We build 4U servers with one large processor each, and we need a cooler with its own fan to stand on that processor. The chassis blows too little air over the socket to carry 270 W away. Memory slots stand on both sides, so air has to go straight from front to rear. Technicians fit the cooler with the board in the chassis. They later change a worn fan without disturbing the grease on the processor, and nothing may drop on a live board's parts.

The socket is LGA4189. Its sprung studs set the clamping load, and its four catches keep a cooler from tipping before the studs are tight.

| Target or limit | Value |
| --- | --- |
| Yearly volume | 30,000 |
| Cost, ex works | at most US$ 40 |
| Processor lid, at 270 W and 35 °C inlet | at most 85 °C |
| Rise of the air through the cooler | at most 15 K |
| Height above the lid | at most 145 mm |
| Width across the air, with cable | at most 110 mm |
| Length along the air | at most 135 mm |
| Mass | at most 0.95 kg |
| Contact face, under clamping load | flat within 0.08 mm |
| Openings towards the fan blades | at most 8 mm; a 10 N push must not reach the blades |
| Tipping, studs loose | stands a 10 N push at its top |
| Finger force to work the catches | at most 15 N |
| Fan change | one hand tool, no loose fasteners |

| Given interface | Value |
| --- | --- |
| Studs | four M4, 59 mm across by 99.6 mm along the air, 280 N each |
| Stud driver | T30, 0.9 N m |
| Processor lid | 48 mm across by 68 mm along |
| Catches | 44 mm apart across; free edges 111.6 mm apart along; undersides 3.5 mm below the lid's top |
| Fan header | four pins, 12 V, speed control, up to 1 A |

**Design reasoning**

**What 270 W and four studs ask for**

At 35 °C inlet the lid may rise 50 K, so the whole path may have 50 / 270 = 0.185 K/W. A 15 K rise of the air needs 270 / (1.15 × 1005 × 15) = 0.0156 m³/s, or 16 l/s, through the fins.

The studs pull with 4 × 280 = 1,120 N. A 10 N push at the top, 127 mm above the lid, would tip a cooler of about 8 N at once, so all four catches are used. Sideways, each of the two loaded hooks takes (10 × 127 − 8 × 24) / (24 + 22) / 2 ≈ 12 N.

**A tower, with its fan over the front studs**

| Choice | Taken | Alternative | Why it loses |
| --- | --- | --- | --- |
| Heat path | heat pipes into a stack of level fins | fins 100 mm tall on a solid base | with 75 W/m²K, a 0.3 mm aluminium fin that tall is only about 21 % effective |
| Pipes | five of 6 mm, 80 W each | four | if one runs dry, three carry 90 W each; with five, four carry 67.5 W |
| Fan | one of 92 mm | one of 120 mm | wider than 110 mm; above the latch loops, which rise to 31 mm, it also passes 145 mm |
| Fan's place | over the front studs | ahead of them | about 145 mm long, over the 135 |
| Fins | aluminium | copper | 89 cm³ of fins gain 0.55 kg: 1.37 kg in all |
| Frame | aluminium round a copper plate | all copper | 31 cm³ gains 0.19 kg: 1.01 kg |
| Frame's process | die-cast | milled from bar | two thirds of the bar becomes chips, 30,000 times a year, which the cost aim can't bear |

The fan covers the front nuts, so it has to come off from above. Side clips would need finger room, and only 9 mm a side is left within the width limit. One captive screw in the roof does it.

**From lid to air**

The copper plate is 50 × 64 × 5.5 mm. The pipes lie half sunk in its top, with 2.45 mm of copper under them. Each is level for 20 mm and then bends up at radius 18. The bed's pitch of 9 mm opens to 11 mm in the fins, so that the legs spread their heat.

There are 51 fins at 1.6 mm pitch, open straight from front to rear, with about 0.59 m² of surface. Each hole is a keyhole: its side channel lets a needle lay solder paste along the whole leg. The rear corners are cut back, so that a driver 15 mm thick reaches the rear nuts.

**Clamping without bending the contact face**

The frame is 10.5 mm thick in the middle and 4.5 mm at its ends. At the foot of its shoulder the nuts bend it with 560 N × 11.3 mm, which gives 24 MPa over 78 × 4.5 mm. The worst place in the frame is estimated at 63 MPa, still to be tested. Plate and pipe cover are soldered to the frame and stiffen it. The contact face is skimmed after soldering, which removes the distortion of the reflow.

**Nuts and hooks that can't fall**

Each nut floats 0.4 mm in a retainer that snaps into the frame. The same retainer carries a spring wire with a finger loop above and a hook below. The wire swings 35°, which moves the hook 6 mm aside, and a ridge holds it at either end.

**A fan that lifts off**

The shroud carries fan and guard. Two tongues drop into rhombic sockets in the pipe cover, with 0.1 mm of play fore and aft. The lock screw draws the roof down 0.3 mm between two lips: 48 × 70,000 × 7.7 × 0.3 / 55³ ≈ 47 N, enough to stop rattle at the roof; at the tongues it has to be tested. The fan stands 1.8 mm above the upright latch loops.

Seven blades and four struts have no common factor, so blades pass the struts one at a time.

**Materials and processes at 30,000 a year**

| Piece | Material | Process, and what it asks |
| --- | --- | --- |
| Base frame | aluminium A380, nickel plated | die-cast; draft of 2 to 4°; seats milled, holes tapped |
| Contact plate | copper, nickel plated | sawn bar, milled grooves |
| Pipe cover, top plate | aluminium 5052, nickel plated | progressive die; one thickness each |
| Fin stack | aluminium 1050, nickel plated | stamped and zipped in one die; flanges as high as the pitch |
| Shroud | aluminium 5052 | progressive die; reliefs at the corners |
| Fan frame, impeller | PBT-GF30 V0 | moulded; blades that don't overlap along the axis |
| Guard | low-carbon steel wire, chromed | bent, resistance welded |
| Nuts | PPSU | moulded, thread tapped |
| Retainers | PA6 V0 | moulded; a window under the ridge |
| Latch wires | 301 spring steel | CNC formed |

Nickel lets the aluminium take solder. Tin-bismuth paste melts low enough for the sealed pipes.

**Bought parts**

Heat pipes, the 12 V 7 W fan motor with its circlip, lead and plug, cover screws, clinch nut, captive lock screw, push rivets and grease are bought.

**Order of assembly**

1. Set the frame on the contact plate, lay in the pipes, then lower the cover and screw it on.
2. Slide on the fins, lay paste up the channels and add the top plate. Reflow once in a fixture, then skim the contact face.
3. Snap on the four retainers with their nuts and wires.
4. Fit motor and impeller in the fan frame and balance them; rivet on the guard and the shroud.
5. Lower the fan holder, tighten the lock screw and print the grease.

**Check against the brief**

| Target | Verdict |
| --- | --- |
| Volume | not shown: the processes suit 30,000, but the times at needle, reflow and skim have to be worked out |
| Cost US$ 40 | not costed, and needs quotes before release; the casting, the aluminium fins and the single reflow serve it |
| Lid 85 °C | to be tested; an estimated 0.13 K/W gives about 70 °C |
| Air rise 15 K | to be tested; an estimated 19.5 l/s gives 12 K |
| Height 145 mm | met: 127.5 mm, to the boss round the lock screw |
| Width 110 mm | met up to the lead: 92.5 mm; about 95.5 where the lead runs along the shroud. The 106 out to its plug assumes the header's place, which the buyer has to give |
| Length 135 mm | met: about 120 mm, from guard to rear hooks |
| Mass 0.95 kg | met: 0.82 kg |
| Flatness 0.08 | to be tested; estimated bow 0.025 mm, or 0.06 if the seats' solder creeps |
| Openings 8 mm | met: 6.7 mm at most, inside the smallest ring |
| 10 N on the guard | to be tested |
| 10 N at the top | to be tested; the hooks see about 200 MPa |
| Finger force | to be tested; estimated at 4 N |
| Fan change | met: one hexagon key, and the screw stays in the shroud; the sink stays clamped on its grease. Unplug first, as the fan's outlet has no guard |
| Fan header 1 A | met when running: 7 / 12 = 0.58 A; the motor's maker has to state the starting current |
| Nuts, 280 N and 0.9 N m | to be tested; creep of the warm PPSU threads has to be worked out |

Weak spots that stay open; the lid test has to cover the first and the third:
- The plate is 4 mm shorter than the lid, so 2 mm at each end stays bare.
- The pipes' 80 W has to be confirmed on bent pipes.
- The lowest strip of the fan, about 4 mm high, blows beneath the fins.
- A latch forced hard past its stop may bend; if a finger can do it, the stops must grow.
- The retainers' snap legs won't survive a drop of the bare cooler on its hooks. A nut could then fall on the board, so a dropped cooler needs new retainers before it is fitted.

design.py (build123d, millimetres) builds the pieces and their assembly, and ends with product, the parts list, where each made piece names the folder of its shop programs. Its other words: bodies: what moves as one, the first standing still; joins: how the copies of a body hold; joints: a tree, each at 0 in the pose drawn; after: joints that move first; holds_by: the pair that keeps a setting, or hand, or load; flexible: thin and springy; stops: copies that meet at the end of a range; plucks: bent aside at the tip; cables: drawn only; order: each copy with the way it comes from, and how far; show: about six seconds of the product at work; stands: false if it is held, hung or bolted down; mounted: what a wall, door or bench holds; comes_out: pulls right out; prop: only held or worked on; part_of: the larger machine; in_place: wound, tied or threaded where it sits; yearly: how many are made in a year; spec: the ratings, loads, sizes and flows of such a product; turn: leaves its place by turning; tools: tool points with their payload. Part 1 of 2:

FILE: design.py
"""4U active tower cooler for one LGA4189 processor of 270 W. Air runs along +y."""
import math

from build123d import *


UP = (Align.CENTER, Align.CENTER, Align.MIN)
BASE_Z = 6.3  # the base's underside over the floor; the heights below count from it

# Base frame
BASE_W, BASE_L, CORNER_Y, KEY_CUT, KEY_CORNERS = 78, 113, 55.3, 3, ((-1, -1), (1, 1))
END_T, MID_T, MID_Y, SLOPE_Y = 4.5, 10.5, 32.5, 38.5
WINDOW_W, WINDOW_L = 62, 46.6
NOTCH_X, NOTCH_Y, EAR_X = (17.2, 26.8), 52, 29.3
NUT_X, NUT_Y = 29.5, 49.8  # over the studs of the LGA4189 bolster plate
STUD_HOLE, STUD_LEAD = 4.8, 6  # a stud strays no further than its nut floats
POCKET_W, POCKET_L, POCKET_H, SEAT_L, SEAT_Z = 70, 66.2, 5.5, 62, 5
LUG_W, LUG_L, LUG_Y, LUG_Z, LUG_PLAY = 2.5, 5, 27.5, 3, 0.3  # four lugs centre the contact plate
SLOT_W, SLOT_L, LEDGE_Z = 2.2, 6.5, 1.4  # for the retainers' snap legs
DRAFT, CORE_DRAFT = 2, 4

# Contact plate, pipes and cover
PLATE_W, PLATE_L, PLATE_T = 50, 64, 5.5  # lies on the lid of the LGA4189 package
PIPE_D, PIPES, PIPE_X, LEG_PITCH, BED_PITCH = 6, 5, 28, 11, 9
PIPE_BEND, PIPE_KNEE, PIPE_NECK, PIPE_TOP, SOLDER = 18, 30, 121, 126.5, 0.05
PLATE_Z = SEAT_Z - PLATE_T
COVER_W, COVER_L, COVER_T, WALL_Y, COVER_Z = 36, 60, 1.5, 26.5, 31.5
LEG_HOLE = 6.4  # the legs are soldered in the cover's flanges
COVER_EAR = [(21, -WALL_Y), (26, -33.5, 2), (39, -33.5, 1), (39, -24, 2), (31.5, -16.5, 2), (PIPE_X, -16.5, 1)]
SOCKET_L, SOCKET_W = 8, 3.2  # a rhombus in each ear draws the shroud's tongue to its middle
SCREW_D, SCREW_HEAD, SCREW_RIM, SCREW_L, SCREW_HOLE = 2.5, 4.7, 0.4, 6, 2.8
SCREWS = [(x, y) for x in (-10, 10) for y in (-26, 26)]
ROWS = [k - PIPES // 2 for k in range(PIPES)]
LEGS = [(x, k * LEG_PITCH) for x in (-PIPE_X, PIPE_X) for k in ROWS]

# Fin stack, 0.6 square metres in all, and top plate
FIN_T, FIN_PITCH, FINS, FIN_Z = 0.3, 1.6, 51, 38.7
FIN_X, FIN_REAR, NOSE_X, NOSE_Y = 45, 33.5, 20.5, 45.5
FIN_FRONT, RUNNER_W = -27.4, 4  # two more columns of flanges guide the rivet heads past the fins' edges
ZIPS = ((-24, -13), (-12, -9), (4, 7), (8, 11), (26.3, 33.3))  # three split columns of zipper flanges a side; the rear one is whole
FIN_HOLE, NUT_ROOM = PIPE_D + 2 * SOLDER, 8
PASTE_D, PASTE_AT = 2.2, 3.9  # each hole is a keyhole: a channel for the solder needle lies open to the whole leg
TOP_REAR, TOP_T, TOP_LEAD, TOP_HOLE, CLINCH_HOLE = 30, 1.2, 2, 6.2, 4.2
TOP_Z = FIN_Z + (FINS - 1) * FIN_PITCH + FIN_T

# Shroud, and the captive screw that locks it on the stack
SHROUD_W, SHROUD_Z, SHROUD_T, SHROUD_R = 92.5, 126, 1, 1
FRONT, REAR, SHOULDER_X = -31, 32, 39
SKIRT_Z, SKIRT_FOOT, SKIRT_KNEE, SKIRT_R, SKIRT_REAR_Z = 32, -23.8, (-12, 102), 14, 116.4
TAB_XS, TAB_ZS, RELIEF = (31, 37), ((SKIRT_Z, 44.5), (112.5, 124)), 1.2  # lower and upper tab
TONGUE_W, TONGUE_H, TONGUE_LEAD = 5, 3.4, 1.9  # under each lower tab
TIP_HOLE, BOSS_Y, BOSS_D, BOSS_H, BOSS_HOLE = 6.5, -1.5, 10.5, 1, 5.6
LABEL_W, LABEL_L, LABEL_T, LABEL_Y = 15, 19.5, 0.1, -18
LOCK_D, LOCK_PITCH, LOCK_THREAD, LOCK_NECK, LOCK_L, LOCK_HEAD, LOCK_HEAD_H = 3, 0.5, 2.5, 2.2, 6.1, 4.6, 1.8
SLEEVE_D, SLEEVE_SEAT, SLEEVE_FLOOR = 7.5, 2.5, 0.7  # the screw's head lies sunk in it, under the boss's hole
LOCK_DRAW = 0.3  # the screw draws the roof so far down between the lips of the top plate, with about 50 N

# Fan, from its outlet face; the holes are those of the standard fan 92
FAN_Z, FAN_S, FAN_T, FAN_R, FLANGE_T = 79, 92, 25.5, 4.5, 4.2
FAN_PITCH, FAN_HOLE = 82.5, 4.3
BORE_R, MOUTH_R, WAIST_R, RIM, RECESS = 44, 47.6, 45.8, 1.7, 2.1
SLIT_Y, SLIT_W, SLIT_DEEP, EJECTOR = -28, 2.4, 4.5, (34, 41)
STRUTS, STRUT_W, STRUT_H, STRUT_ANGLE = 4, 4.5, 3.5, 213
TUBE_D, TUBE_FLAT, TUBE_ZS, BOARD_Z, GLUE = 8, 3.4, (2, 10), 6, 0.05  # the motor's seat
CLIP_Z, CLIP_T, CLIP_GROOVE, CLIP_ROOM = 1.05, 0.8, 7.6, 15  # circlip DIN 471 8 x 0.8
LEAD_R = 14.5  # where the leads pass the motor plate
PLUG_KEY = 1.27  # the plug's key is centred on pin 2; it goes on along +y, key up, with pin 1 at +x
HUB_D, HUB_ZS, HUB_EYE, CUP_D, CUP_Z = 38, (7, 24.7), 17, 33, 22.8
PEGS, PEG_D, PEG_R, PEG_AT, BALANCE_R, BALANCE_N = 3, 2, 11, 105, 14.3, 16
BLADES, TIP_R, BLADE_AT = 7, 43, 10
BLADE_SWEEP = ((17.5, 0), (31, 12), (44.5, 35))  # radius, degrees forward
BLADE_ROWS = ((7, 0, 5), (12, 11.5, 6.5), (17, 25, 7.5), (22, 41, 7))  # height, degrees turned, degrees thick
BLADE_EDGES = (-0.5, 41.8)  # degrees at which the trailing and the leading edge are cut blunt
BUSH_D, SHAFT_D = 9.5, 3
RING_WIRE, RING_R, RING_STEP, RING_Z = 1.6, 10, 6.9, 2.8
RIB_WIRE, RIB_APEX, RIB_BEND, CRANK, EYE_R = 1.8, 5.5, 2.7, (47.5, 53), 3.6
RIVET_D, RIVET_HEAD, RIVET_H = 4.2, 7.8, 2.4
REAR_RIVET_HEAD, REAR_RIVET_H = 6, 1.8
FAN_HOLES = [(x * FAN_PITCH / 2, y * FAN_PITCH / 2) for y in (1, -1) for x in (-1, 1)]

# Corner sets, from the nut's axis on the base's top; +x is outward
NUT_D, NUT_H, NUT_FLANGE, NUT_FLANGE_T, NUT_LIFT, NUT_FLOAT = 8.3, 16, 10, 1.2, 4.2, 0.4
THREAD, THREAD_PITCH, THREAD_MOUTH = 4, 0.7, 5.2  # the bolster's studs are taken to be M4
TORX_A, TORX_B, SOCKET_DEEP = 5.75, 4.16, 5  # T30 socket of ISO 10664, at the mouth of its draft
CAGE_R, CAGE_H, CAGE_BORE, LIP_R = 6.5, 7, NUT_FLANGE / 2 + NUT_FLOAT, NUT_D / 2 + NUT_FLOAT
FOOT_X, FOOT_FRONT, FOOT_T, BLOCK_X, BLOCK_YS = 7.2, -5, 2.5, -11.2, (-2.9, 3.8)
# Snap legs: outer face, middle, the way the barb points, height of the root, thickness there and at the barb, barb, room behind the leg
SNAPS = ((FOOT_X, 0.7, 1, 1.5, (0.8, 0.6), 0.6, 3.5), (BLOCK_X, 3.3, -1, 4, (1.2, 1), 0.8, 0.95))
SNAP_W, SNAP_L, SNAP_GAP, SNAP_PLAY = 6, 4.9, 1, 0.1
SNAP_ROOM = 0.3  # between barb and ledge, whose thickness is cast across the parting
SNAP_GRIP = END_T - LEDGE_Z + SNAP_ROOM
WIRE_D, WIRE_R, AXLE_X, AXLE_Z, STUB_Y, STUB_Z = 1.5, 3, -7.5, 0.8, -1.4, 3.1
SWING = 35  # as far as the base's notch lets the hook go; the hook moves 6 aside
LOOP_X, LOOP_Z, LOOP_YS, LOOP_R = 16, 19.5, (-6.1, 7.1), 5.5
LOOP_PINCH = 2  # the free loop is so much narrower than it sits, and presses with 8 N
RIDGE, RIDGE_X, RIDGE_SLOPE, RIDGE_ZS = 1.1, -4.9, 0.62, (6.5, 8)  # the detent, over which the loop's rear leg springs
HOOK = ((-7, 0), (-2.2, -10.2), (-7.8, -10.8))  # goes under the LGA4189 bolster's anti-tilt catch
CORNERS = [(-1, -1), (1, -1), (1, 1), (-1, 1)]


def polar(radius, degrees):
    return radius * math.cos(math.radians(degrees)), radius * math.sin(math.radians(degrees))


def mirrored(half):
    """A whole outline from its +x half."""
    return [*half, *[(-x, *rest) for x, *rest in reversed(half)]]


def rounded(outline):
    """A face from its corners; a corner's third number is its radius."""
    with BuildSketch(mode=Mode.PRIVATE) as face:
        Polygon(*[p[:2] for p in outline], align=None)
        for x, y, radius in [p for p in outline if len(p) > 2]:
            fillet(face.vertices().sort_by_distance((x, y, 0))[0], radius)
    return face.sketch


def bent(points, radii, diameter):
    """Round stock along a line of points, with a bend of the given radius at each inner one."""
    points = [Vector(p) for p in points]
    with BuildPart() as rod:
        with BuildLine() as path:
            at = points[0]
            for before, corner, after, radius in zip(points, points[1:], points[2:], radii):
                come, go = (corner - before).normalized(), (after - corner).normalized()
                reach = radius * math.tan(math.radians(come.get_angle(go)) / 2)
                if (corner - come * reach - at).length > 0.001:
                    Line(at, corner - come * reach)
                at = corner + go * reach
                if reach > 0.001:
                    TangentArc(corner - come * reach, at, tangent=come)
            Line(at, points[-1])
        with BuildSketch(Plane(points[0], z_dir=points[1] - points[0])):
            Circle(diameter / 2)
        sweep(path=path.wire())
    return rod.part


def base_window():
    """What is cored from above: the window for the pipes, and the slots for the snap legs."""
    with BuildPart() as window:
        with BuildSketch(Plane.XY.offset(MID_T)):
            RectangleRounded(WINDOW_W, WINDOW_L, 3)
        extrude(amount=SEAT_Z - MID_T - 1, taper=CORE_DRAFT)
        with BuildSketch(Plane.XY.offset(LEDGE_Z)):
            with Locations([(x * (NUT_X + face + way * (SNAP_PLAY - SLOT_W / 2)), y * (NUT_Y - middle)) for face, middle, way, *_ in SNAPS for x, y in CORNERS]):
                RectangleRounded(SLOT_W, SLOT_L, 0.3)
        extrude(amount=END_T, taper=-DRAFT)
    return window.part


def base_cores(stock):
    """What is cored from below: the pocket with its seats and lugs, the stud holes, and the ledges for the barbs, which lie open at the cut corners."""
    with BuildPart() as cores:
        with BuildSketch():
            RectangleRounded(POCKET_W, POCKET_L, 3)
        extrude(amount=POCKET_H, taper=CORE_DRAFT)
        fillet(cores.edges().group_by(Axis.Z)[-1], 1)
        with BuildSketch(Plane.XY.offset(POCKET_H)):
            RectangleRounded(PLATE_W - 1, SEAT_L, 5)
        extrude(amount=SEAT_Z - stock - POCKET_H, mode=Mode.SUBTRACT)
        with BuildSketch(Plane.XY.offset(POCKET_H)):
            with GridLocations(PLATE_W + 2 * LUG_PLAY + LUG_W, 2 * LUG_Y, 2, 2):
                RectangleRounded(LUG_W, LUG_L, 0.8)
        extrude(amount=LUG_Z - POCKET_H, taper=CORE_DRAFT, mode=Mode.SUBTRACT)
        with Locations([(x * NUT_X, y * NUT_Y) for x, y in CORNERS]):
            Cone(STUD_LEAD / 2, STUD_HOLE / 2, END_T, align=UP)
        for face, middle, way, *_ in SNAPS:
            for x, y in CORNERS:
                to_end, to_side = 6 * (way > 0), 3 * (way > 0 and (x, y) in KEY_CORNERS)
                for z, room in ((0, 1), (LEDGE_Z, 0.8)):
                    with BuildSketch(Plane((x * (NUT_X + face - way * 0.65 + to_side / 2), y * (NUT_Y - middle + to_end / 2), z))):
                        RectangleRounded(SLOT_W + 0.6 + to_side + room, SLOT_L + to_end + room, room / 2)
                loft()
    return cores.part


def make_base(stock=0):
    """Die-cast frame; the casting has stock on its two seats and no screw holes."""
    end = [(NOTCH_X[0], BASE_L / 2), (NOTCH_X[0], NOTCH_Y, 1.2), (NOTCH_X[1], NOTCH_Y, 1.2), (NOTCH_X[1], BASE_L / 2),
           (EAR_X, BASE_L / 2), (EAR_X + 1, CORNER_Y)]
    side = [*end, (BASE_W / 2 - KEY_CUT, CORNER_Y), (BASE_W / 2, CORNER_Y - KEY_CUT), (BASE_W / 2, -CORNER_Y, 0.8), *[(x, -y, *r) for x, y, *r in reversed(end)]]
    with BuildPart() as base:
        with BuildSketch():
            add(rounded(side + [(-x, -y, *r) for x, y, *r in side]))
        extrude(amount=MID_T)
        draft([f for f in base.faces() if abs(f.normal_at().Z) < 0.5], Plane.XY, DRAFT)
        with BuildSketch(Plane.YZ):
            add(rounded(mirrored([(BASE_L, 0), (BASE_L, END_T), (SLOPE_Y, END_T, 5), (MID_Y, MID_T, 2)])))
        extrude(amount=BASE_W, both=True, mode=Mode.INTERSECT)
        add([base_cores(stock), base_window()], mode=Mode.SUBTRACT)
        if not stock:
            with Locations(SCREWS):
                Cylinder(SCREW_D / 2, MID_T, align=UP, mode=Mode.SUBTRACT)
    return base.part


def pipe_line(row):
    """Points and bend radii of a pipe: close together in the bed, spread in the fins."""
    leg = [(PIPE_X, row * LEG_PITCH, PIPE_NECK), (PIPE_X, row * LEG_PITCH, PIPE_KNEE), (PIPE_X, row * BED_PITCH, SEAT_Z)]
    return mirrored(leg), (2 * PIPE_BEND, PIPE_BEND, PIPE_BEND, 2 * PIPE_BEND)


def make_contact_plate():
    with BuildPart() as plate:
        with Locations((0, 0, PLATE_Z)):
            Box(PLATE_W, PLATE_L, PLATE_T, align=UP)
        for row in ROWS:
            add(bent(*pipe_line(row), PIPE_D + 2 * SOLDER), mode=Mode.SUBTRACT)
    return plate.part


def make_heat_pipe(row):
    """A sealed copper tube with wick and water, drawn solid. One end is domed, the other necked and welded; neighbours lie the other way round."""
    way = 1 if row % 2 else -1
    with BuildPart() as pipe:
        add(bent(*pipe_line(row), PIPE_D))
        with Locations((-way * PIPE_X, row * LEG_PITCH, PIPE_NECK)):
            Cylinder(PIPE_D / 2, PIPE_TOP - PIPE_NECK, align=UP)
        fillet(pipe.edges().sort_by(Axis.Z)[-1], 1.2)
        with Locations((way * PIPE_X, row * LEG_PITCH, PIPE_NECK)):
            Cone(PIPE_D / 2, 1.5, 3.5, align=UP)
            Cylinder(1.5, PIPE_TOP - PIPE_NECK + 0.1, align=UP)
        fillet(pipe.edges().sort_by(Axis.Z)[-1], 1.2)
    return pipe.part


COVER_H, WALL_X = COVER_Z - MID_T, COVER_W / 2
FOOT_EDGE = [(WALL_X - 2 * COVER_T, WALL_Y), (WALL_X - 2 * COVER_T, WALL_Y + RELIEF), (WALL_X, WALL_Y + RELIEF), (WALL_X, COVER_L / 2, 1.5)]
FLANGE_EDGE = [*COVER_EAR, (PIPE_X, WALL_Y)]
SOCKET = [(TAB_XS[0] + TONGUE_W / 2 + x * SOCKET_L / 2, FRONT + SHROUD_T / 2 + y * SOCKET_W / 2, 0.5) for x, y in ((1, 0), (0, 1), (-1, 0), (0, -1))]


def make_pipe_cover():
    """A hat section over the pipes: it stiffens the base, braces the ten legs, and holds the fan's foot in its two ears."""
    t, top = COVER_T, COVER_H
    with BuildPart() as cover:
        with BuildSketch(Plane.XZ):
            outside = mirrored([(WALL_X + t + 1, top - t), (WALL_X, top - t, t), (WALL_X, 0, 2 * t)])
            inside = mirrored([(WALL_X + t + 1, top), (WALL_X - t, top, 2 * t), (WALL_X - t, t, t)])
            add(rounded(outside + inside[::-1]))
        extrude(amount=WALL_Y, both=True)
        with BuildSketch():
            add(rounded(mirrored([(x, -y, *r) for x, y, *r in FOOT_EDGE[::-1]] + FOOT_EDGE)))
        extrude(amount=t)
        with BuildSketch(Plane.XY.offset(top - t)):
            add(rounded([(WALL_X + t, WALL_Y), (WALL_X + t, -WALL_Y), *FLANGE_EDGE]))
            add(rounded(SOCKET), mode=Mode.SUBTRACT)
            mirror(about=Plane.YZ)
            with Locations(LEGS):
                Circle(LEG_HOLE / 2, mode=Mode.SUBTRACT)
        extrude(amount=t)
        with Locations([(x, y, t) for x, y in SCREWS]):
            CounterSinkHole(SCREW_HOLE / 2, SCREW_HEAD / 2, depth=t, counter_sink_angle=90)
    return cover.part


def make_cover_screw():
    with BuildPart() as screw:
        Cylinder(SCREW_D / 2, SCREW_L - SCREW_RIM, rotation=(180, 0, 0), align=UP)
        Cone(SCREW_HEAD / 2, SCREW_D / 2, (SCREW_HEAD - SCREW_D) / 2, rotation=(180, 0, 0), align=UP)
        Cylinder(SCREW_HEAD / 2, SCREW_RIM, align=UP)
        for angle in (0, 90):
            Box(2.8, 0.6, 1.6, rotation=(0, 0, angle), mode=Mode.SUBTRACT)
    return screw.part


NOSE = [(SHOULDER_X, FIN_REAR, 2), (NOSE_X, NOSE_Y, 3)]  # cut back for the driver on the rear nuts
FIN_OUTLINE = mirrored([(FIN_X, FIN_FRONT), (FIN_X, FIN_REAR), *NOSE])
RUNNERS = (-FAN_PITCH / 2, FAN_PITCH / 2)


def keyholes(wall=0):
    with BuildSketch(mode=Mode.PRIVATE) as holes:
        with Locations(LEGS):
            Circle(FIN_HOLE / 2 + wall)
            SlotCenterPoint((0, PASTE_AT / 2), (0, PASTE_AT), PASTE_D + 2 * wall)
    return holes.sketch


def make_fin_stack():
    height = (FINS - 1) * FIN_PITCH + FIN_T
    with BuildPart(mode=Mode.PRIVATE) as fin:
        with BuildSketch():
            add(rounded(FIN_OUTLINE))
            add(keyholes(), mode=Mode.SUBTRACT)
            with Locations((0, BOSS_Y)):
                Circle(NUT_ROOM / 2, mode=Mode.SUBTRACT)
        extrude(amount=FIN_T)
    with BuildPart() as stack:
        with BuildSketch():  # collars and zipper flanges reach from fin to fin
            add(keyholes(FIN_T))
            add(keyholes(), mode=Mode.SUBTRACT)
            for start, end in ZIPS:
                with Locations([(side * (FIN_X - FIN_T / 2), (start + end) / 2) for side in (-1, 1)]):
                    Rectangle(FIN_T, end - start)
            with Locations([(x, FIN_FRONT + FIN_T / 2) for x in RUNNERS]):
                Rectangle(RUNNER_W, FIN_T)
        extrude(amount=height)
        with Locations([(0, 0, k * FIN_PITCH) for k in range(FINS)]):
            add(fin.part)
    return stack.part


TOP_H = SHROUD_Z - SHROUD_T - TOP_Z


def make_top_plate():
    """Its two lips carry the roof and shut the air's way over the fins; their tapered ends lead the skirts on."""
    t = TOP_T
    with BuildPart() as plate:
        with BuildSketch(Plane.YZ):
            add(rounded([(FIN_FRONT, TOP_H), (FIN_FRONT, 0, 2 * t), (TOP_REAR, 0, 2 * t), (TOP_REAR, TOP_H),
                         (TOP_REAR - t, TOP_H), (TOP_REAR - t, t, t), (FIN_FRONT + t, t, t), (FIN_FRONT + t, TOP_H)]))
        extrude(amount=FIN_X, both=True)
        chamfer([e for e in plate.edges().group_by(Axis.Z)[-1] if e.length < 2 * t], TOP_LEAD)
        with BuildSketch():
            with Locations(LEGS):
                Circle(TOP_HOLE / 2)
            with Locations(LEGS[::PIPES]):  # the front holes run out through the lip
                Rectangle(TOP_HOLE, LEG_PITCH, align=(Align.CENTER, Align.MAX))
            with Locations((0, BOSS_Y)):
                Circle(CLINCH_HOLE / 2)
        extrude(amount=TOP_H, mode=Mode.SUBTRACT)
    return plate.part


def make_clinch_nut():
    with BuildPart() as nut:
        Cylinder(3.15, 1.5, align=UP)
        Cylinder(CLINCH_HOLE / 2, 0.9, rotation=(180, 0, 0), align=UP)
        Hole(LOCK_D / 2)
    return nut.part


BOSS_Z = SHROUD_Z + BOSS_H - SHROUD_T  # the boss's underside


def make_lock_sleeve():
    """Clinched in the boss from below; its floor is rolled in round the screw's neck."""
    with BuildPart() as sleeve:
        Cylinder(SLEEVE_D / 2, BOSS_Z - TOP_Z - TOP_T - LOCK_DRAW, rotation=(180, 0, 0), align=UP)
        Cylinder(BOSS_HOLE / 2 + 0.02, SHROUD_T - 0.1, align=UP)
        with Locations((0, 0, -SLEEVE_SEAT)):
            Cylinder(LOCK_HEAD / 2 + 0.1, LOCK_L, align=UP, mode=Mode.SUBTRACT)
        with Locations((0, 0, -SLEEVE_SEAT - SLEEVE_FLOOR)):
            Cylinder(LOCK_D / 2 + 0.1, LOCK_L, rotation=(180, 0, 0), align=UP, mode=Mode.SUBTRACT)
        Hole(LOCK_NECK / 2 + 0.1)
    return sleeve.part


def make_lock_screw():
    with BuildPart() as screw:
        with Locations((0, 0, -LOCK_L)):
            Cylinder(LOCK_D / 2, LOCK_THREAD, align=UP)
            Cylinder(LOCK_NECK / 2, LOCK_L, align=UP)
        chamfer(screw.edges().sort_by(Axis.Z)[0], 0.35)
        Cylinder(LOCK_HEAD / 2, LOCK_HEAD_H, align=UP)
        with BuildSketch(Plane.XY.offset(LOCK_HEAD_H)):
            RegularPolygon(1, 6, major_radius=False)
        extrude(amount=-1.2, mode=Mode.SUBTRACT)
    return screw.part


FOLD = SHROUD_R + SHROUD_T
ROOF_X, TAB_Y = SHROUD_W / 2 - FOLD, FRONT + FOLD
ROOF_NOSE = [(SHOULDER_X, REAR, 2), NOSE[1]]
SKIRT_FRONT = [(TAB_Y + 0.5, TAB_ZS[0][1]), (TAB_Y + 0.5, TAB_ZS[0][1] + RELIEF), (FRONT, TAB_ZS[0][1] + RELIEF),
               (FRONT, TAB_ZS[1][0] - RELIEF), (TAB_Y + 0.5, TAB_ZS[1][0] - RELIEF), (TAB_Y + 0.5, TAB_ZS[1][0])]
SKIRT_EDGE = [(REAR, SKIRT_REAR_Z, 1), (*SKIRT_KNEE, SKIRT_R), (SKIRT_FOOT, SKIRT_Z, 1)]
TONGUE = [(TAB_XS[0] + x, SKIRT_Z - z) for x, z in ((0, 0), (0, TONGUE_H - TONGUE_LEAD), (TONGUE_LEAD, TONGUE_H),
                                                   (TONGUE_W - TONGUE_LEAD, TONGUE_H), (TONGUE_W, TONGUE_H - TONGUE_LEAD), (TONGUE_W, 0))]

def make_shroud():
    """Carries the fan, and guides its air into the fins. The origin lies on the base's underside."""
    top, (low, high) = SHROUD_Z - FOLD, TAB_ZS
    front = [(TAB_Y, SKIRT_Z), (TAB_Y, low[1]), *SKIRT_FRONT, (TAB_Y, high[0]), (TAB_Y, top)]
    with BuildPart(mode=Mode.PRIVATE) as skirt:
        with BuildSketch(Plane.YZ.offset(SHROUD_W / 2)):
            add(rounded([*front, (REAR, top), *SKIRT_EDGE]))
        extrude(amount=-SHROUD_T)
        with BuildSketch(Plane((ROOF_X, REAR, top), (1, 0, 0), (0, -1, 0))):
            Circle(FOLD)
            Circle(SHROUD_R, mode=Mode.SUBTRACT)
            Rectangle(FOLD, FOLD, align=Align.MIN, mode=Mode.INTERSECT)
        extrude(amount=REAR - TAB_Y)
        for tab_x, (z0, z1) in zip(TAB_XS, TAB_ZS):
            with BuildSketch(Plane((ROOF_X, TAB_Y, z0))):
                Circle(FOLD)
                Circle(SHROUD_R, mode=Mode.SUBTRACT)
                Rectangle(FOLD, FOLD, align=(Align.MIN, Align.MAX), mode=Mode.INTERSECT)
                with Locations((0, -FOLD)):
                    Rectangle(ROOF_X - tab_x, SHROUD_T, align=(Align.MAX, Align.MIN))
            extrude(amount=z1 - z0)
        with BuildSketch(Plane.XZ.offset(-FRONT)):
            add(rounded(TONGUE))
        extrude(amount=-SHROUD_T)
        with Locations([Location((x, FRONT, FAN_Z + z), (90, 0, 0)) for x, z in FAN_HOLES]):
            Cylinder(FAN_HOLE / 2, 2 * FOLD, mode=Mode.SUBTRACT)
    with BuildPart() as shroud:
        with BuildSketch(Plane.XY.offset(SHROUD_Z)):
            add(rounded(mirrored([(ROOF_X, FRONT), (ROOF_X, REAR), *ROOF_NOSE])))
            with Locations(LEGS):
                Circle(TIP_HOLE / 2, mode=Mode.SUBTRACT)
        extrude(amount=-SHROUD_T)
        for z, mode in ((SHROUD_Z, Mode.ADD), (SHROUD_Z - SHROUD_T, Mode.SUBTRACT)):
            with Locations((0, BOSS_Y, z)):
                Cone(BOSS_D / 2 + BOSS_H, BOSS_D / 2, BOSS_H, align=UP, mode=mode)
        with Locations((0, BOSS_Y, SHROUD_Z + BOSS_H)):
            Hole(BOSS_HOLE / 2)  # takes the lock screw's sleeve
        add([skirt.part, skirt.part.mirror(Plane.YZ)])
    return shroud.part


def make_label():
    with BuildPart() as label:
        with BuildSketch():
            RectangleRounded(LABEL_W, LABEL_L, 1)
        extrude(amount=LABEL_T)
    return label.part


def fan_body():
    """The fan frame's outside: two flanges and the waisted barrel between them."""
    with BuildPart() as body:
        with BuildSketch():
            RectangleRounded(FAN_S, FAN_S, FAN_R)
        extrude(amount=FAN_T)
        with BuildSketch(Plane.XZ):  # the flanges thin outward, for the slides' draft
            add(rounded([(WAIST_R, FAN_T / 2), (47.3, FLANGE_T + 0.3), (66, FLANGE_T - 0.2), (66, FAN_T - FLANGE_T + 0.2), (48.6, FAN_T - FLANGE_T - 0.3)]))
        revolve(mode=Mode.SUBTRACT)
    return body.part


def make_fan_frame():
    with BuildPart(mode=Mode.PRIVATE) as duct:
        with BuildSketch(Plane.XZ):
            add(rounded([(0, 0), (BORE_R + 0.6, 0), (BORE_R, STRUT_H), (BORE_R + 0.2, 17, 8), (MOUTH_R, FAN_T), (0, FAN_T)]))
        revolve()
        with BuildSketch(Plane.XY.offset(FAN_T)):
            Rectangle(FAN_S - 2, FAN_S - 2)
        extrude(amount=-FAN_T, taper=0.7, mode=Mode.INTERSECT)
    with BuildPart() as frame:
        add(fan_body())
        add(duct.part, mode=Mode.SUBTRACT)
        with BuildSketch(Plane.XY, Plane.XY.offset(FAN_T - RECESS)):  # cored corners
            RectangleRounded(FAN_S - 2 * RIM, FAN_S - 2 * RIM, FAN_R - RIM)
            Circle(MOUTH_R + RIM, mode=Mode.SUBTRACT)
            Rectangle(FAN_S, FAN_S / 2 + 3, mode=Mode.SUBTRACT)
            Rectangle(FAN_S / 2 + 3, FAN_S, mode=Mode.SUBTRACT)
            with Locations(FAN_HOLES):
                Circle(4.2, mode=Mode.SUBTRACT)
            with Locations((-FAN_S / 2, SLIT_Y)):
                Rectangle(2 * SLIT_DEEP + 2, 18, mode=Mode.SUBTRACT)
            with Locations((RIM + 1.2 - FAN_S / 2, SLIT_Y)), GridLocations(1, SLIT_W + 5.6, 1, 2):
                RectangleRounded(2.4, 3.4, 0.4)
        extrude(amount=RECESS, mode=Mode.SUBTRACT)
        marks = [(x * a, y * b, FAN_T - RECESS) for a, b in (EJECTOR, EJECTOR[::-1]) for x, y in CORNERS]
        with Locations([at for at in marks if math.dist(at[:2], (-FAN_S / 2, SLIT_Y)) > 10]):
            Cylinder(2.2, 0.3, mode=Mode.SUBTRACT)  # ejector marks
        with Locations(FAN_HOLES):
            Cylinder(FAN_HOLE / 2, FAN_T, align=UP, mode=Mode.SUBTRACT)
        for face, way in ((0, 1), (FAN_T, -1)):  # slits for the leads
            with BuildSketch(Plane.XY.offset(face)):
                with Locations((-FAN_S / 2, SLIT_Y)):
                    SlotOverall(2 * SLIT_DEEP, SLIT_W)
            extrude(amount=way * (FLANGE_T + 0.5), taper=1, mode=Mode.SUBTRACT)
        with BuildSketch(Plane.XY.offset(STRUT_H)):  # motor plate and struts
            Circle(HUB_D / 2)
            with PolarLocations(0, STRUTS, STRUT_ANGLE):
                Rectangle(BORE_R + 1, STRUT_W, align=(Align.MIN, Align.CENTER))
        extrude(amount=-STRUT_H, taper=3)
        with Locations((0, 0, STRUT_H)):
            Cone(TUBE_D / 2 + 2.2, TUBE_D / 2 + 2, TUBE_ZS[1] - STRUT_H, align=UP)
        with BuildSketch(Plane.XY.offset(TUBE_ZS[0])):
            Circle(TUBE_D / 2 + GLUE)
            split(bisect_by=Plane.YZ.offset(TUBE_FLAT + GLUE), keep=Keep.BOTTOM)
        extrude(amount=TUBE_ZS[1], mode=Mode.SUBTRACT)
        Cone(CLIP_ROOM / 2 + 0.1, CLIP_ROOM / 2, TUBE_ZS[0], align=UP, mode=Mode.SUBTRACT)
        with BuildSketch():  # window for the leads
            with PolarLocations(LEAD_R, 1, STRUT_ANGLE):
                RectangleRounded(3, 6, 1)
        extrude(amount=STRUT_H, taper=3, mode=Mode.SUBTRACT)
    return frame.part


def blade_section(z, behind, ahead):
    """A level cut through a swept blade, between two angles."""
    with BuildSketch(Plane.XY.offset(z), mode=Mode.PRIVATE) as section:
        with BuildLine():
            back, face = [ThreePointArc(*[polar(r, BLADE_AT + angle + forward) for r, forward in BLADE_SWEEP]) for angle in (behind, ahead)]
            Line(back @ 1, face @ 1)
            Line(back @ 0, face @ 0)
        make_face()
    return section.sketch.face()


def under_blade(past=0):
    """The room under a blade, out to a slope that falls from its leading edge."""
    (low, *_), *_, (high, *_) = BLADE_ROWS
    with BuildPart() as room:
        loft([blade_section(z, turn - past, BLADE_EDGES[1] + past + 0.3 + 5 * (high - z) / (high - low)) for z, turn, _ in BLADE_ROWS])
    return room.part


def make_impeller():
    """Turns anticlockwise as seen from the guard; the blades don't overlap, so the mould opens straight."""
    low, high = HUB_ZS
    with BuildPart(mode=Mode.PRIVATE) as blade:
        loft([blade_section(z, turn - thick / 2, turn + thick / 2) for z, turn, thick in BLADE_ROWS])
        extrude(blade_section(0, *BLADE_EDGES), FAN_T, mode=Mode.INTERSECT)
        Cylinder(TIP_R, FAN_T, align=UP, mode=Mode.INTERSECT)
    with BuildPart(mode=Mode.PRIVATE) as relief:  # under the blades the hub's draft runs the other way
        add(under_blade())
        Cone(HUB_D / 2 - 0.5, HUB_D / 2 - 0.05, high, align=UP, mode=Mode.SUBTRACT)
    with BuildPart() as impeller:
        with Locations((0, 0, low)):
            Cone(HUB_D / 2 + 0.3, HUB_D / 2, high - low, align=UP)
        fillet(impeller.edges().sort_by(Axis.Z)[-1], 2.2)
        with PolarLocations(0, BLADES):
            add(relief.part, mode=Mode.SUBTRACT)
            add(blade.part)
        Cone(CUP_D / 2 + 0.35, CUP_D / 2 + 0.02, CUP_Z, align=UP, mode=Mode.SUBTRACT)
        Cylinder(HUB_EYE / 2, FAN_T, align=UP, mode=Mode.SUBTRACT)
        with BuildSketch(Plane.XY.offset(high)):  # pockets for balancing putty
            with PolarLocations(BALANCE_R, BALANCE_N):
                RectangleRounded(1.8, 3.4, 0.4)
        extrude(amount=-0.9, mode=Mode.SUBTRACT)
        with BuildSketch(Plane.XY.offset(high)):  # wells round the gate marks
            with PolarLocations(PEG_R, PEGS, PEG_AT):
                Circle(1.8)
                Circle(1, mode=Mode.SUBTRACT)
        extrude(amount=-0.3, mode=Mode.SUBTRACT)
        with BuildSketch(Plane.XY.offset(CUP_Z)):  # pegs in the rotor cup's holes
            with PolarLocations(PEG_R, PEGS, PEG_AT):
                Circle(PEG_D / 2)
        extrude(amount=-1.2)
    return impeller.part


def make_motor_stator():  # driver board, wound core, and bearing tube with its flat and groove
    with BuildPart() as stator:
        with Locations((0, 0, BOARD_Z)):
            Cylinder(CUP_D / 2 - 1, 1, align=UP)
            Cylinder(CUP_D / 2 - 3.5, 13, align=UP)
        Cylinder(TUBE_D / 2 + 2.6, TUBE_ZS[1], align=UP, mode=Mode.SUBTRACT)
        with BuildSketch(Plane.XY.offset(CLIP_Z - 0.6)):
            Circle(TUBE_D / 2)
            split(bisect_by=Plane.YZ.offset(TUBE_FLAT), keep=Keep.BOTTOM)
        extrude(amount=19.5)
        with BuildSketch(Plane.XY.offset(CLIP_Z)):
            Circle(TUBE_D)
            Circle(CLIP_GROOVE / 2, mode=Mode.SUBTRACT)
        extrude(amount=CLIP_T + 0.1, mode=Mode.SUBTRACT)
        with Locations((0, 0, TUBE_ZS[0] + 1)):
            Cylinder(SHAFT_D / 2 + 0.03, FAN_T, align=UP, mode=Mode.SUBTRACT)
    return stator.part


def make_circlip():
    inner, lug, lug_w, gap = CLIP_GROOVE / 2, 3.2, 2.4, 1.8
    lugs = (-(gap + lug_w) / 2, (gap + lug_w) / 2)
    with BuildPart() as clip:
        with BuildSketch():
            with Locations((0, 0.3)):
                Circle(inner + 1.2)
            with Locations([(x, -2.3) for x in lugs]):
                Rectangle(lug_w, inner + lug, align=(Align.CENTER, Align.MAX))
            Circle(inner + lug, mode=Mode.INTERSECT)
            Circle(inner, mode=Mode.SUBTRACT)
            Rectangle(gap, CLIP_ROOM, align=(Align.CENTER, Align.MAX), mode=Mode.SUBTRACT)
            with Locations([(x, -5.4) for x in lugs]):
                Circle(0.6, mode=Mode.SUBTRACT)
        extrude(amount=CLIP_T)
    return clip.part


def make_motor_rotor():  # steel cup, ring magnet and shaft
    with BuildPart() as rotor:
        with Locations((0, 0, BOARD_Z + 2)):
            Cylinder(CUP_D / 2, CUP_Z - BOARD_Z - 2, align=UP)
        chamfer(rotor.edges().sort_by(Axis.Z)[-1], 0.5)
        Cylinder(CUP_D / 2 - 3, CUP_Z - 1, align=UP, mode=Mode.SUBTRACT)
        with PolarLocations(PEG_R, PEGS, PEG_AT):
            Cylinder(PEG_D / 2 + 0.15, FAN_T, align=UP, mode=Mode.SUBTRACT)
        with Locations((0, 0, TUBE_ZS[0] + 1)):
            Cylinder(SHAFT_D / 2, HUB_ZS[1] - TUBE_ZS[0] - 1.5, align=UP)
    return rotor.part


def make_rotor_bush():
    with BuildPart() as bush:
        Cylinder(BUSH_D / 2, 1.2, align=UP)
        chamfer(bush.edges().sort_by(Axis.Z)[-1], 0.4)
        Hole(SHAFT_D / 2 - 0.02)
    return bush.part


def make_plug():  # four-pin fan plug, pitch 2.54; the header's tab, 5.08 wide, runs between the ribs and over the ramp
    with BuildPart() as plug:
        Box(10.7, 12.7, 4.8, align=UP)
        with Locations((PLUG_KEY, 0, 4.8)), GridLocations(6.3, 1, 2, 1):
            Box(0.9, 12.7, 1, align=UP)
        with BuildSketch(Plane.YZ.offset(PLUG_KEY)):
            add(rounded([(3.5, 4.8), (6.35, 4.8), (4.3, 5.4)]))
        extrude(amount=2.7, both=True)
        with Locations((0, 6.35, 2.4)), GridLocations(2.54, 1, 4, 1):
            Box(1.1, 14, 1.1, mode=Mode.SUBTRACT)
    return plug.part


def make_guard_ring(k):
    with BuildPart() as ring:
        Torus(RING_R + k * RING_STEP, RING_WIRE / 2)
    return ring.part


def rib_line():
    """Points and bend radii of a V with a cranked, clockwise eye at each end."""
    high, low, eye = RING_Z + (RING_WIRE + RIB_WIRE) / 2 - 0.02, RIB_WIRE / 2, FAN_PITCH / math.sqrt(2)
    arm = [(CRANK[0], 0, high), (CRANK[1], EYE_R, low), (eye + EYE_R, EYE_R, low), (eye + EYE_R, -EYE_R, low), (eye - EYE_R, -EYE_R, low), (eye - EYE_R, 0.8, low)]
    right, left = [[Vector(p).rotate(Axis.Z, angle) for p in arm] for angle in (45, 135)]
    radii = [RIB_BEND] * 2 + [EYE_R] * 3
    return [*left[::-1], (0, 0, high), *right], [*radii[::-1], RIB_APEX, *radii]


def make_guard_rib():
    return bent(*rib_line(), RIB_WIRE)


def make_rivet(grip, head=RIVET_HEAD, height=RIVET_H):
    """Nylon push rivet as set: its pin has spread four petals behind the hole."""
    with BuildPart() as rivet:
        Cylinder(head / 2, height, align=UP)
        fillet(rivet.edges().sort_by(Axis.Z)[-1], 1.1)
        Cylinder(RIVET_D / 2, grip + 0.2, rotation=(180, 0, 0), align=UP)
        with BuildSketch(Plane.XY.offset(-grip - 0.1)):
            Circle(RIVET_D / 2 + 0.7)
            with PolarLocations(2.5, 4, 45):
                Rectangle(2.2, 1, mode=Mode.SUBTRACT)
        extrude(amount=-1.8, taper=10)
        Cylinder(1.1, grip + 3, rotation=(180, 0, 0), align=UP)
        fillet(rivet.edges().sort_by(Axis.Z)[0], 0.8)
    return rivet.part


def make_nut(cored=False):
    with BuildPart() as nut:
        Cone(NUT_FLANGE / 2, NUT_FLANGE / 2 - 0.03, NUT_FLANGE_T, align=UP)
        Cone(NUT_D / 2, NUT_D / 2 - 0.15, NUT_H, align=UP)
        with BuildSketch(Plane.XY.offset(NUT_H)) as socket:
            Circle(TORX_A / 2)
            with PolarLocations(TORX_B / 2 + 1, 6):
                Circle(1, mode=Mode.SUBTRACT)
            fillet(socket.vertices(), 0.35)
        with BuildSketch(Plane.XY.offset(NUT_H - SOCKET_DEEP)):
            add(scale(socket.sketch_local, 0.975, about=(0, 0, 0), mode=Mode.PRIVATE))
        loft(mode=Mode.SUBTRACT)
        with Locations((0, 0, NUT_H)):
            CounterSinkHole(1, TORX_A / 2 + 0.3, counter_sink_angle=120)
        if cored:
            Cone(1.55, 1.35, NUT_H - SOCKET_DEEP, align=UP, mode=Mode.SUBTRACT)
        else:
            Hole(THREAD / 2)
        Cone(THREAD_MOUTH / 2, 0, THREAD_MOUTH / 2, align=UP, mode=Mode.SUBTRACT)  # finds the stud's tip
    return nut.part


def retainer_room():
    """What is hollow from below: the cage for the nut's flange, the wire's channel, the window under the detent, and the room round each snap leg."""
    with BuildPart() as room:
        Cone(CAGE_BORE + 0.3, CAGE_BORE, NUT_FLANGE_T + NUT_LIFT, align=UP)
        with BuildSketch(Plane.XZ.offset(-BLOCK_YS[1] - 1)):
            with Locations((AXLE_X, 0)):
                SlotOverall(2 * AXLE_Z + WIRE_D + 0.3, WIRE_D + 0.3, rotation=90)
        extrude(amount=BLOCK_YS[1] + 1 - BLOCK_YS[0])
        with BuildSketch():
            add(rounded([(-8.42, BLOCK_YS[1]), (-5.4, BLOCK_YS[1]), (-2.3, 6.2), (-2.3, 10), (-8.42, 10)]))
        extrude(amount=RIDGE_ZS[0], taper=3)
        for face, middle, way, root, (thick, _), _, behind in SNAPS:
            with BuildSketch(Plane((face + way * (0.5 - thick - behind) / 2, middle, 0))):
                Rectangle(0.5 + thick + behind, SNAP_W + 2 * SNAP_GAP)
            extrude(amount=root, taper=3)
    return room.part


def about_axle(radius, degrees, aside=0):
    """A place in the plane of the wire's swing: along a ray from its axle."""
    (x, z), (dx, dz) = polar(radius, degrees), polar(aside, degrees + 90)
    return AXLE_X + x + dx, AXLE_Z + z + dz


def make_retainer(hand=1):
    """Keeps the nut captive and carries the wire. The loop pinches it from front and rear, and its rear leg springs over a ridge between two stops."""
    half, leg_y, lean = WIRE_D / 2, LOOP_YS[1], math.degrees(math.atan2(LOOP_Z, LOOP_X))
    floor = [about_axle(STUB_Z - half - 0.3, angle) for angle in (60, 85, 110, 135)]
    outer, inner = AXLE_X + half + 0.3, about_axle(STUB_Z, 90 + SWING)[0] - half - 0.3
    valley, apex = leg_y - half - 0.15, leg_y - half + RIDGE
    with BuildPart() as retainer:
        with BuildSketch():
            add(rounded([(2.5, FOOT_FRONT), (FOOT_X, FOOT_FRONT, 1), (FOOT_X, CAGE_R, 2), (0, CAGE_R)]))
        extrude(amount=FOOT_T)
        Cylinder(CAGE_R - 0.1, 0.9, align=UP)
        with BuildSketch():
            Circle(CAGE_R)
            add(rounded([(0, 0), (0, -9), (12, -9), polar(12, 52)]), mode=Mode.SUBTRACT)
            add(rounded([(-4, BLOCK_YS[0]), (-4, BLOCK_YS[1]), (0, BLOCK_YS[1]), (0, leg_y + 1), (BLOCK_X, leg_y + 1),
                         (BLOCK_X, FOOT_FRONT), (inner - 0.05, FOOT_FRONT), (inner - 0.05, BLOCK_YS[0])]))
        extrude(amount=CAGE_H, taper=0.7)
        with BuildSketch():  # the detent's wall
            add(rounded([(-9.5, 5), (0.6, 5), (0.6, leg_y + 1.1), (-9.5, leg_y + 1.1)]))
        extrude(amount=RIDGE_ZS[1], taper=0.7)
        with BuildSketch(Plane.YZ.offset(LIP_R)):  # the outer tab
            add(rounded([(-2.6, 0), (2.6, 0), (2.4, CAGE_H - 0.6, 1), (-2.4, CAGE_H - 0.6, 1)]))
        extrude(amount=CAGE_R - LIP_R - 0.1)
        add(retainer_room(), mode=Mode.SUBTRACT)
        Cylinder(LIP_R, CAGE_H, align=UP, mode=Mode.SUBTRACT)
        with BuildSketch(Plane.XZ.offset(-STUB_Y)):  # the stub's tip bears on this slot's end
            add(rounded([*floor[1:], (inner, floor[-1][1]), (inner - 0.05, CAGE_H), (outer + 0.05, CAGE_H), (outer, floor[0][1])]))
        extrude(amount=STUB_Y - BLOCK_YS[0], mode=Mode.SUBTRACT)
        with BuildSketch(Plane.XZ.offset(-valley)):  # the rear leg's sweep, whose sides are the stops
            add(rounded([about_axle(3, lean, -half), about_axle(11, lean, -half), about_axle(11, lean + SWING, half), about_axle(3, lean + SWING, half)]))
        extrude(amount=-3, mode=Mode.SUBTRACT)
        with BuildSketch(Plane.XY.offset(RIDGE_ZS[0])):
            add(rounded([(RIDGE_X - (apex - valley) / RIDGE_SLOPE, valley), (RIDGE_X + (apex - valley) / RIDGE_SLOPE, valley), (RIDGE_X, apex)]))
        extrude(amount=RIDGE_ZS[1] - RIDGE_ZS[0])
        for face, middle, way, root, (thick, thin), barb, _ in SNAPS:
            leg = [(0, root + 0.3), (0.07, -SNAP_GRIP), (barb, -SNAP_GRIP), (barb, -SNAP_GRIP - 0.2), (-0.1, -SNAP_L), (0.05 - thin, -SNAP_L),
                   (-thin, -SNAP_GRIP), (-thick, root, 0.4), (-thick - 0.5, root), (-thick - 0.5, root + 0.3)]
            with BuildSketch(Plane.XZ.offset(-middle)):
                add(rounded([(face + way * x, *rest) for x, *rest in leg]))
            extrude(amount=SNAP_W / 2, both=True)
    return retainer.part if hand > 0 else retainer.part.mirror(Plane.YZ)


def wire_line(hand):
    """Points and bend radii from the stub, round the finger loop and along the axle to the hook."""
    front, rear = LOOP_YS
    points = [(0, STUB_Y, STUB_Z), (0, front, STUB_Z), (hand * LOOP_X, front, LOOP_Z), (hand * LOOP_X, rear, LOOP_Z), (0, rear, 0), *[(0, y, z) for y, z in HOOK]]
    return points, [WIRE_R, LOOP_R, WIRE_R, WIRE_R, WIRE_R, WIRE_R]


def make_wire(hand=1):
    return bent(*wire_line(hand), WIRE_D)


def make_grease():
    with BuildPart() as grease:
        Box(PLATE_W - 4, PLATE_L - 4, 0.1, align=UP)
    return grease.part


def make_processor():  # LGA4189 package, 77.5 x 56.5
    with BuildPart() as processor:
        Box(56.5, 77.5, 1.8, align=UP)
        Box(48, 68, 4.5, align=UP)
    return processor.part


def corner(k, x=0, z=0):
    """A place in corner set k; the rear sets are the front ones turned round."""
    side, end = CORNERS[k]
    return Location((side * (NUT_X + x), end * NUT_Y, BASE_Z + END_T + z), (0, 0, 90 + 90 * end))


SINK = Location((0, 0, BASE_Z))
FAN = SINK * Location((0, FRONT, FAN_Z), (90, 0, 0))
GUARD = FAN * Pos(0, 0, FAN_T)
PLUG_AT = (-54, 36, 0)

if __name__ == "__main__":
    screw, rib, nut, rivet = make_cover_screw(), make_guard_rib(), make_nut(), make_rivet(FLANGE_T + RIB_WIRE)
    short_rivet = make_rivet(FLANGE_T + SHROUD_T, REAR_RIVET_HEAD, REAR_RIVET_H)
    assembly = Compound(children=[
        SINK * make_base(),  # Base frame-1
        SINK * make_contact_plate(),  # Contact plate-1
        SINK * make_heat_pipe(-2),  # Front heat pipe-1
        SINK * make_heat_pipe(-1),  # Second heat pipe-1
        SINK * make_heat_pipe(0),  # Middle heat pipe-1
        SINK * make_heat_pipe(1),  # Fourth heat pipe-1
        SINK * make_heat_pipe(2),  # Rear heat pipe-1
        SINK * Pos(0, 0, MID_T) * make_pipe_cover(),  # Pipe cover-1
        *[SINK * Pos(x, y, MID_T + COVER_T) * screw for x, y in SCREWS],  # Cover screw
        SINK * Pos(0, 0, FIN_Z) * make_fin_stack(),  # Fin stack-1
        SINK * Pos(0, 0, TOP_Z) * make_top_plate(),  # Top plate-1
        SINK * Location((0, BOSS_Y, TOP_Z), (180, 0, 0)) * make_clinch_nut(),  # Clinch nut-1
        *[corner(k) * nut for k in range(4)],  # Nut
        *[corner(k) * make_retainer(-1) for k in (0, 2)],  # Left retainer
        *[corner(k) * make_retainer(1) for k in (1, 3)],  # Right retainer
        *[corner(k, AXLE_X, AXLE_Z) * make_wire(-1) for k in (0, 2)],  # Left spring wire
        *[corner(k, AXLE_X, AXLE_Z) * make_wire(1) for k in (1, 3)],  # Right spring wire
        SINK * make_shroud(),  # Shroud-1
        SINK * Pos(0, LABEL_Y, SHROUD_Z) * make_label(),  # Label-1
        SINK * Pos(0, BOSS_Y, BOSS_Z) * make_lock_sleeve(),  # Lock sleeve-1
        SINK * Pos(0, BOSS_Y, BOSS_Z - SLEEVE_SEAT) * make_lock_screw(),  # Lock screw-1
        FAN * make_fan_frame(),  # Fan frame-1
        FAN * make_motor_stator(),  # Fan motor stator-1
        FAN * Pos(0, 0, CLIP_Z) * make_circlip(),  # Circlip-1
        FAN * make_motor_rotor(),  # Fan motor rotor-1
        FAN * Pos(0, 0, CUP_Z) * make_rotor_bush(),  # Rotor bush-1
        FAN * make_impeller(),  # Impeller-1
        GUARD * Pos(0, 0, RING_Z) * make_guard_ring(0),  # Guard ring A-1
        GUARD * Pos(0, 0, RING_Z) * make_guard_ring(1),  # Guard ring B-1
        GUARD * Pos(0, 0, RING_Z) * make_guard_ring(2),  # Guard ring C-1
        GUARD * Pos(0, 0, RING_Z) * make_guard_ring(3),  # Guard ring D-1
        GUARD * Pos(0, 0, RING_Z) * make_guard_ring(4),  # Guard ring E-1
        GUARD * Pos(0, 0, RING_Z) * make_guard_ring(5),  # Guard ring F-1
        *[GUARD * Rot(0, 0, angle) * rib for angle in (0, 180)],  # Guard rib
        *[GUARD * Pos(x, y, RIB_WIRE) * rivet for x, y in FAN_HOLES],  # Push rivet
        *[FAN * Location((x, y, -SHROUD_T), (180, 0, 0)) * short_rivet for x, y in FAN_HOLES],  # Short push rivet
        Pos(PLUG_AT) * make_plug(),  # Fan plug-1
        SINK * Pos(0, 0, PLATE_Z - 0.1) * make_grease(),  # Thermal grease-1
        SINK * Pos(0, 0, PLATE_Z - 4.6) * make_processor(),  # Processor-1
    ])


MOTOR = "fan motor 12 V 7 W, brushless outer rotor 33 x 22, PWM, 5000 rpm; in this fan 92 x 25: 85 CFM 150 Pa"
HEAT_PIPE = "heat pipe 6 x 284, sintered and grooved wick, bent to a U and heated in its middle, 80 W (40 a leg)"
LOCK = "flush captive panel screw M3, hexagon socket, in its self-clinching sleeve for a hole of 5.6"
LOCK_TURNS = 360 * (LOCK_THREAD / LOCK_PITCH + 0.5)
FAN_AXIS = {"at": [0, FRONT, BASE_Z + FAN_Z], "axis": [0, -1, 0]}
HEAT_PIPES = [f"{name} heat pipe" for name in ("Front", "Second", "Middle", "Fourth", "Rear")]
GUARD_RINGS = [f"Guard ring {letter}" for letter in "ABCDEF"]
RETAINERS = ["Left retainer-1", "Right retainer-1", "Left retainer-2", "Right retainer-2"]
WIRES = [name.replace("retainer", "spring wire") for name in RETAINERS]
GUARD_RIVETS, REAR_RIVETS = [[f"{name}-{k}" for k in (1, 2, 3, 4)] for name in ("Push rivet", "Short push rivet")]
LEADS = {"black": -1.5, "yellow": -0.5, "green": 0.5, "blue": 1.5}  # ground, 12 V, speed, PWM


def copies(name, first, last):
    return [f"{name}-{k}" for k in range(first, last + 1)]


def made(name, material, finish, **more):
    return {name: {"folder": name.lower().replace(" ", "_"), "material": material, "finish": finish, **more}}


def lead(k):
    """From the driver board through the motor plate, behind a strut, back through the flange's slit, which takes a pull, and along the far skirt to its pin."""
    def on_fan(point, way):
        return ["holder", list((FAN * Pos(point)).position), [way[0], -way[2], way[1]]]
    out, down = (*polar(1, STRUT_ANGLE), 0), (0, 0, -1)
    board, window, strut, rim = [Vector(r, k * 1.1, z).rotate(Axis.Z, STRUT_ANGLE) for r, z in ((LEAD_R, BOARD_Z), (LEAD_R, 1.5), (LEAD_R + 3, -1), (BORE_R, -1))]
    side = -SHROUD_W / 2 - 1.5
    return [on_fan(board, down), on_fan(window, down), on_fan(strut, out), on_fan(rim, out),
            on_fan((-FAN_S / 2 + 2.2 + k * 1.05, SLIT_Y, 2), (0, 0, 1)), on_fan((side - 1, SLIT_Y - 3 + k * 1.1, 4), (0, 0, -1)),
            ["holder", [side - 0.5, -5, BASE_Z + 38 + k * 1.1], [0, 1, -0.6]],
            ["holder", [PLUG_AT[0] - k * 2.54, PLUG_AT[1] - 6.35, 2.4], [0, 1, 0]]]


product = {
    "name": "4U active CPU heatsink for LGA4189",
    "yearly": 30000,
    "pieces": {
        **made("Base frame", "aluminium A380", "nickel"),
        **made("Contact plate", "copper", "nickel"),
        **made("Pipe cover", "aluminium 5052-H32", "nickel"),
        **made("Fin stack", "aluminium 1050-H14", "nickel"),
        **made("Top plate", "aluminium 5052-H32", "nickel"),
        **made("Shroud", "aluminium 5052-H32", "aluminium"),
        **made("Label", "PET", "#a4abc4 plastic"),
        **made("Fan frame", "PBT-GF30 V0", "black plastic"),
        **made("Impeller", "PBT-GF30 V0", "black plastic"),
        **made("Guard rib", "mild steel S235", "chrome"),  # ribs and rings are of hard-drawn low-carbon wire
        **{name: made(name, "mild steel S235", "chrome")[name] for name in GUARD_RINGS},
        **made("Left retainer", "PA6 V0", "black plastic"),
        **made("Right retainer", "PA6 V0", "black plastic"),
        **made("Left spring wire", "stainless spring steel 301", "stainless steel", flexible=True),
        **made("Right spring wire", "stainless spring steel 301", "stainless steel", flexible=True),
        **made("Nut", "PPSU", "#b5a37f plastic"),
        **{name: {"bought": HEAT_PIPE, "material": "copper", "finish": "nickel", "grams": 23} for name in HEAT_PIPES},
        "Cover screw": {"bought": "countersunk screw ISO 7046 M2.5x6, thread lock", "material": "steel", "finish": "nickel", "grams": 0.3,
                        "threads": [{"male": True, "d": SCREW_D, "pitch": 0.45, "from": [0, 0, -1.1], "to": [0, 0, SCREW_RIM - SCREW_L]}]},
        "Clinch nut": {"bought": "CLINCH M3"},
        "Lock sleeve": {"bought": LOCK, "material": "steel", "finish": "zinc steel", "grams": 1.3},
        "Lock screw": {"bought": LOCK, "material": "steel", "finish": "blackened steel", "grams": 0.5,
                       "threads": [{"male": True, "d": LOCK_D, "pitch": LOCK_PITCH, "from": [0, 0, LOCK_THREAD - LOCK_L], "to": [0, 0, -LOCK_L]}]},
        "Fan motor stator": {"bought": MOTOR, "material": "steel and copper", "finish": "copper", "grams": 32},
        "Fan motor rotor": {"bought": MOTOR, "material": "steel", "finish": "zinc steel", "grams": 24},
        "Rotor bush": {"bought": "brass rotor bush 3 x 9.5, supplied on the motor's shaft", "material": "brass", "finish": "brass", "grams": 0.6},
        "Circlip": {"bought": "shaft circlip DIN 471 8 x 0.8, groove 7.6 x 0.9", "material": "spring steel", "finish": "blackened steel", "grams": 0.2, "flexible": True},
        "Fan plug": {"bought": "fan plug, 4 pins at 2.54, 12 V 3 A", "material": "PA6 V0", "finish": "white plastic", "grams": 1},
        "Push rivet": {"bought": "push pin rivet 4.2, grip 6, nylon", "material": "PA6", "finish": "black plastic", "grams": 0.25},
        "Short push rivet": {"bought": "push pin rivet 4.2, grip 5.2, small head, nylon", "material": "PA6", "finish": "black plastic", "grams": 0.2},
        "Thermal grease": {"bought": "thermal grease 6 W/mK, printed 0.1 thick", "material": "silicone", "finish": "grey", "grams": 0.7},
        "Processor": {"bought": "processor chip LGA4189, 270 W", "material": "copper", "finish": "nickel", "grams": 110, "prop": True},
    },
    "bodies": {
        "sink": ["Base frame-1"],
        "holder": ["Shroud-1", "Label-1", "Lock sleeve-1", "Fan frame-1", "Fan motor stator-1", "Circlip-1", "Fan plug-1", *[f"{name}-1" for name in GUARD_RINGS],
                   *copies("Guard rib", 1, 2), *GUARD_RIVETS, *REAR_RIVETS],
        "rotor": ["Impeller-1", "Fan motor rotor-1", "Rotor bush-1"],
        "lock screw": ["Lock screw-1"],
        **{f"wire {k + 1}": [WIRES[k]] for k in range(4)},
        **{f"nut {k + 1}": [f"Nut-{k + 1}"] for k in range(4)},
    },
    "joins": [
        # all these are nickel plated, the casting too; tin-bismuth paste, one reflow, in a fixture that presses the pipes into their grooves and the plate on its seats
        *[[name, "Base frame-1", "solder"] for name in ("Contact plate-1", "Pipe cover-1")],
        *[[f"{pipe}-1", other, "solder"] for pipe in HEAT_PIPES for other in ("Contact plate-1", "Pipe cover-1", "Fin stack-1", "Top plate-1")],
        ["Clinch nut-1", "Top plate-1", "press"], ["Lock sleeve-1", "Shroud-1", "press"],  # the sheet flows into the groove of each shank
        *[[name, "Base frame-1", "snap"] for name in RETAINERS],
        ["Label-1", "Shroud-1", "glue"],
        ["Fan motor stator-1", "Fan frame-1", "glue"],  # the glue takes up the play; the flat carries the torque, shoulder and circlip the thrust
        ["Rotor bush-1", "Fan motor rotor-1", "press"],
        ["Impeller-1", "Fan motor rotor-1", "glue"],  # bonded on the cup, which the bore's narrow end centres; three pegs back the bond up; balanced with putty afterwards
        *[[f"{ring}-1", rib, "weld"] for ring in GUARD_RINGS for rib in copies("Guard rib", 1, 2)],  # resistance welds at the crossings
        *[[rivet, "Fan frame-1", "snap"] for rivet in GUARD_RIVETS + REAR_RIVETS],
        *[[rivet, "Shroud-1", "snap"] for rivet in REAR_RIVETS],
        ["Thermal grease-1", "Contact plate-1", "glue"],  # it only clings, and holds nothing
        ["Thermal grease-1", "Processor-1", "rests"],
    ],
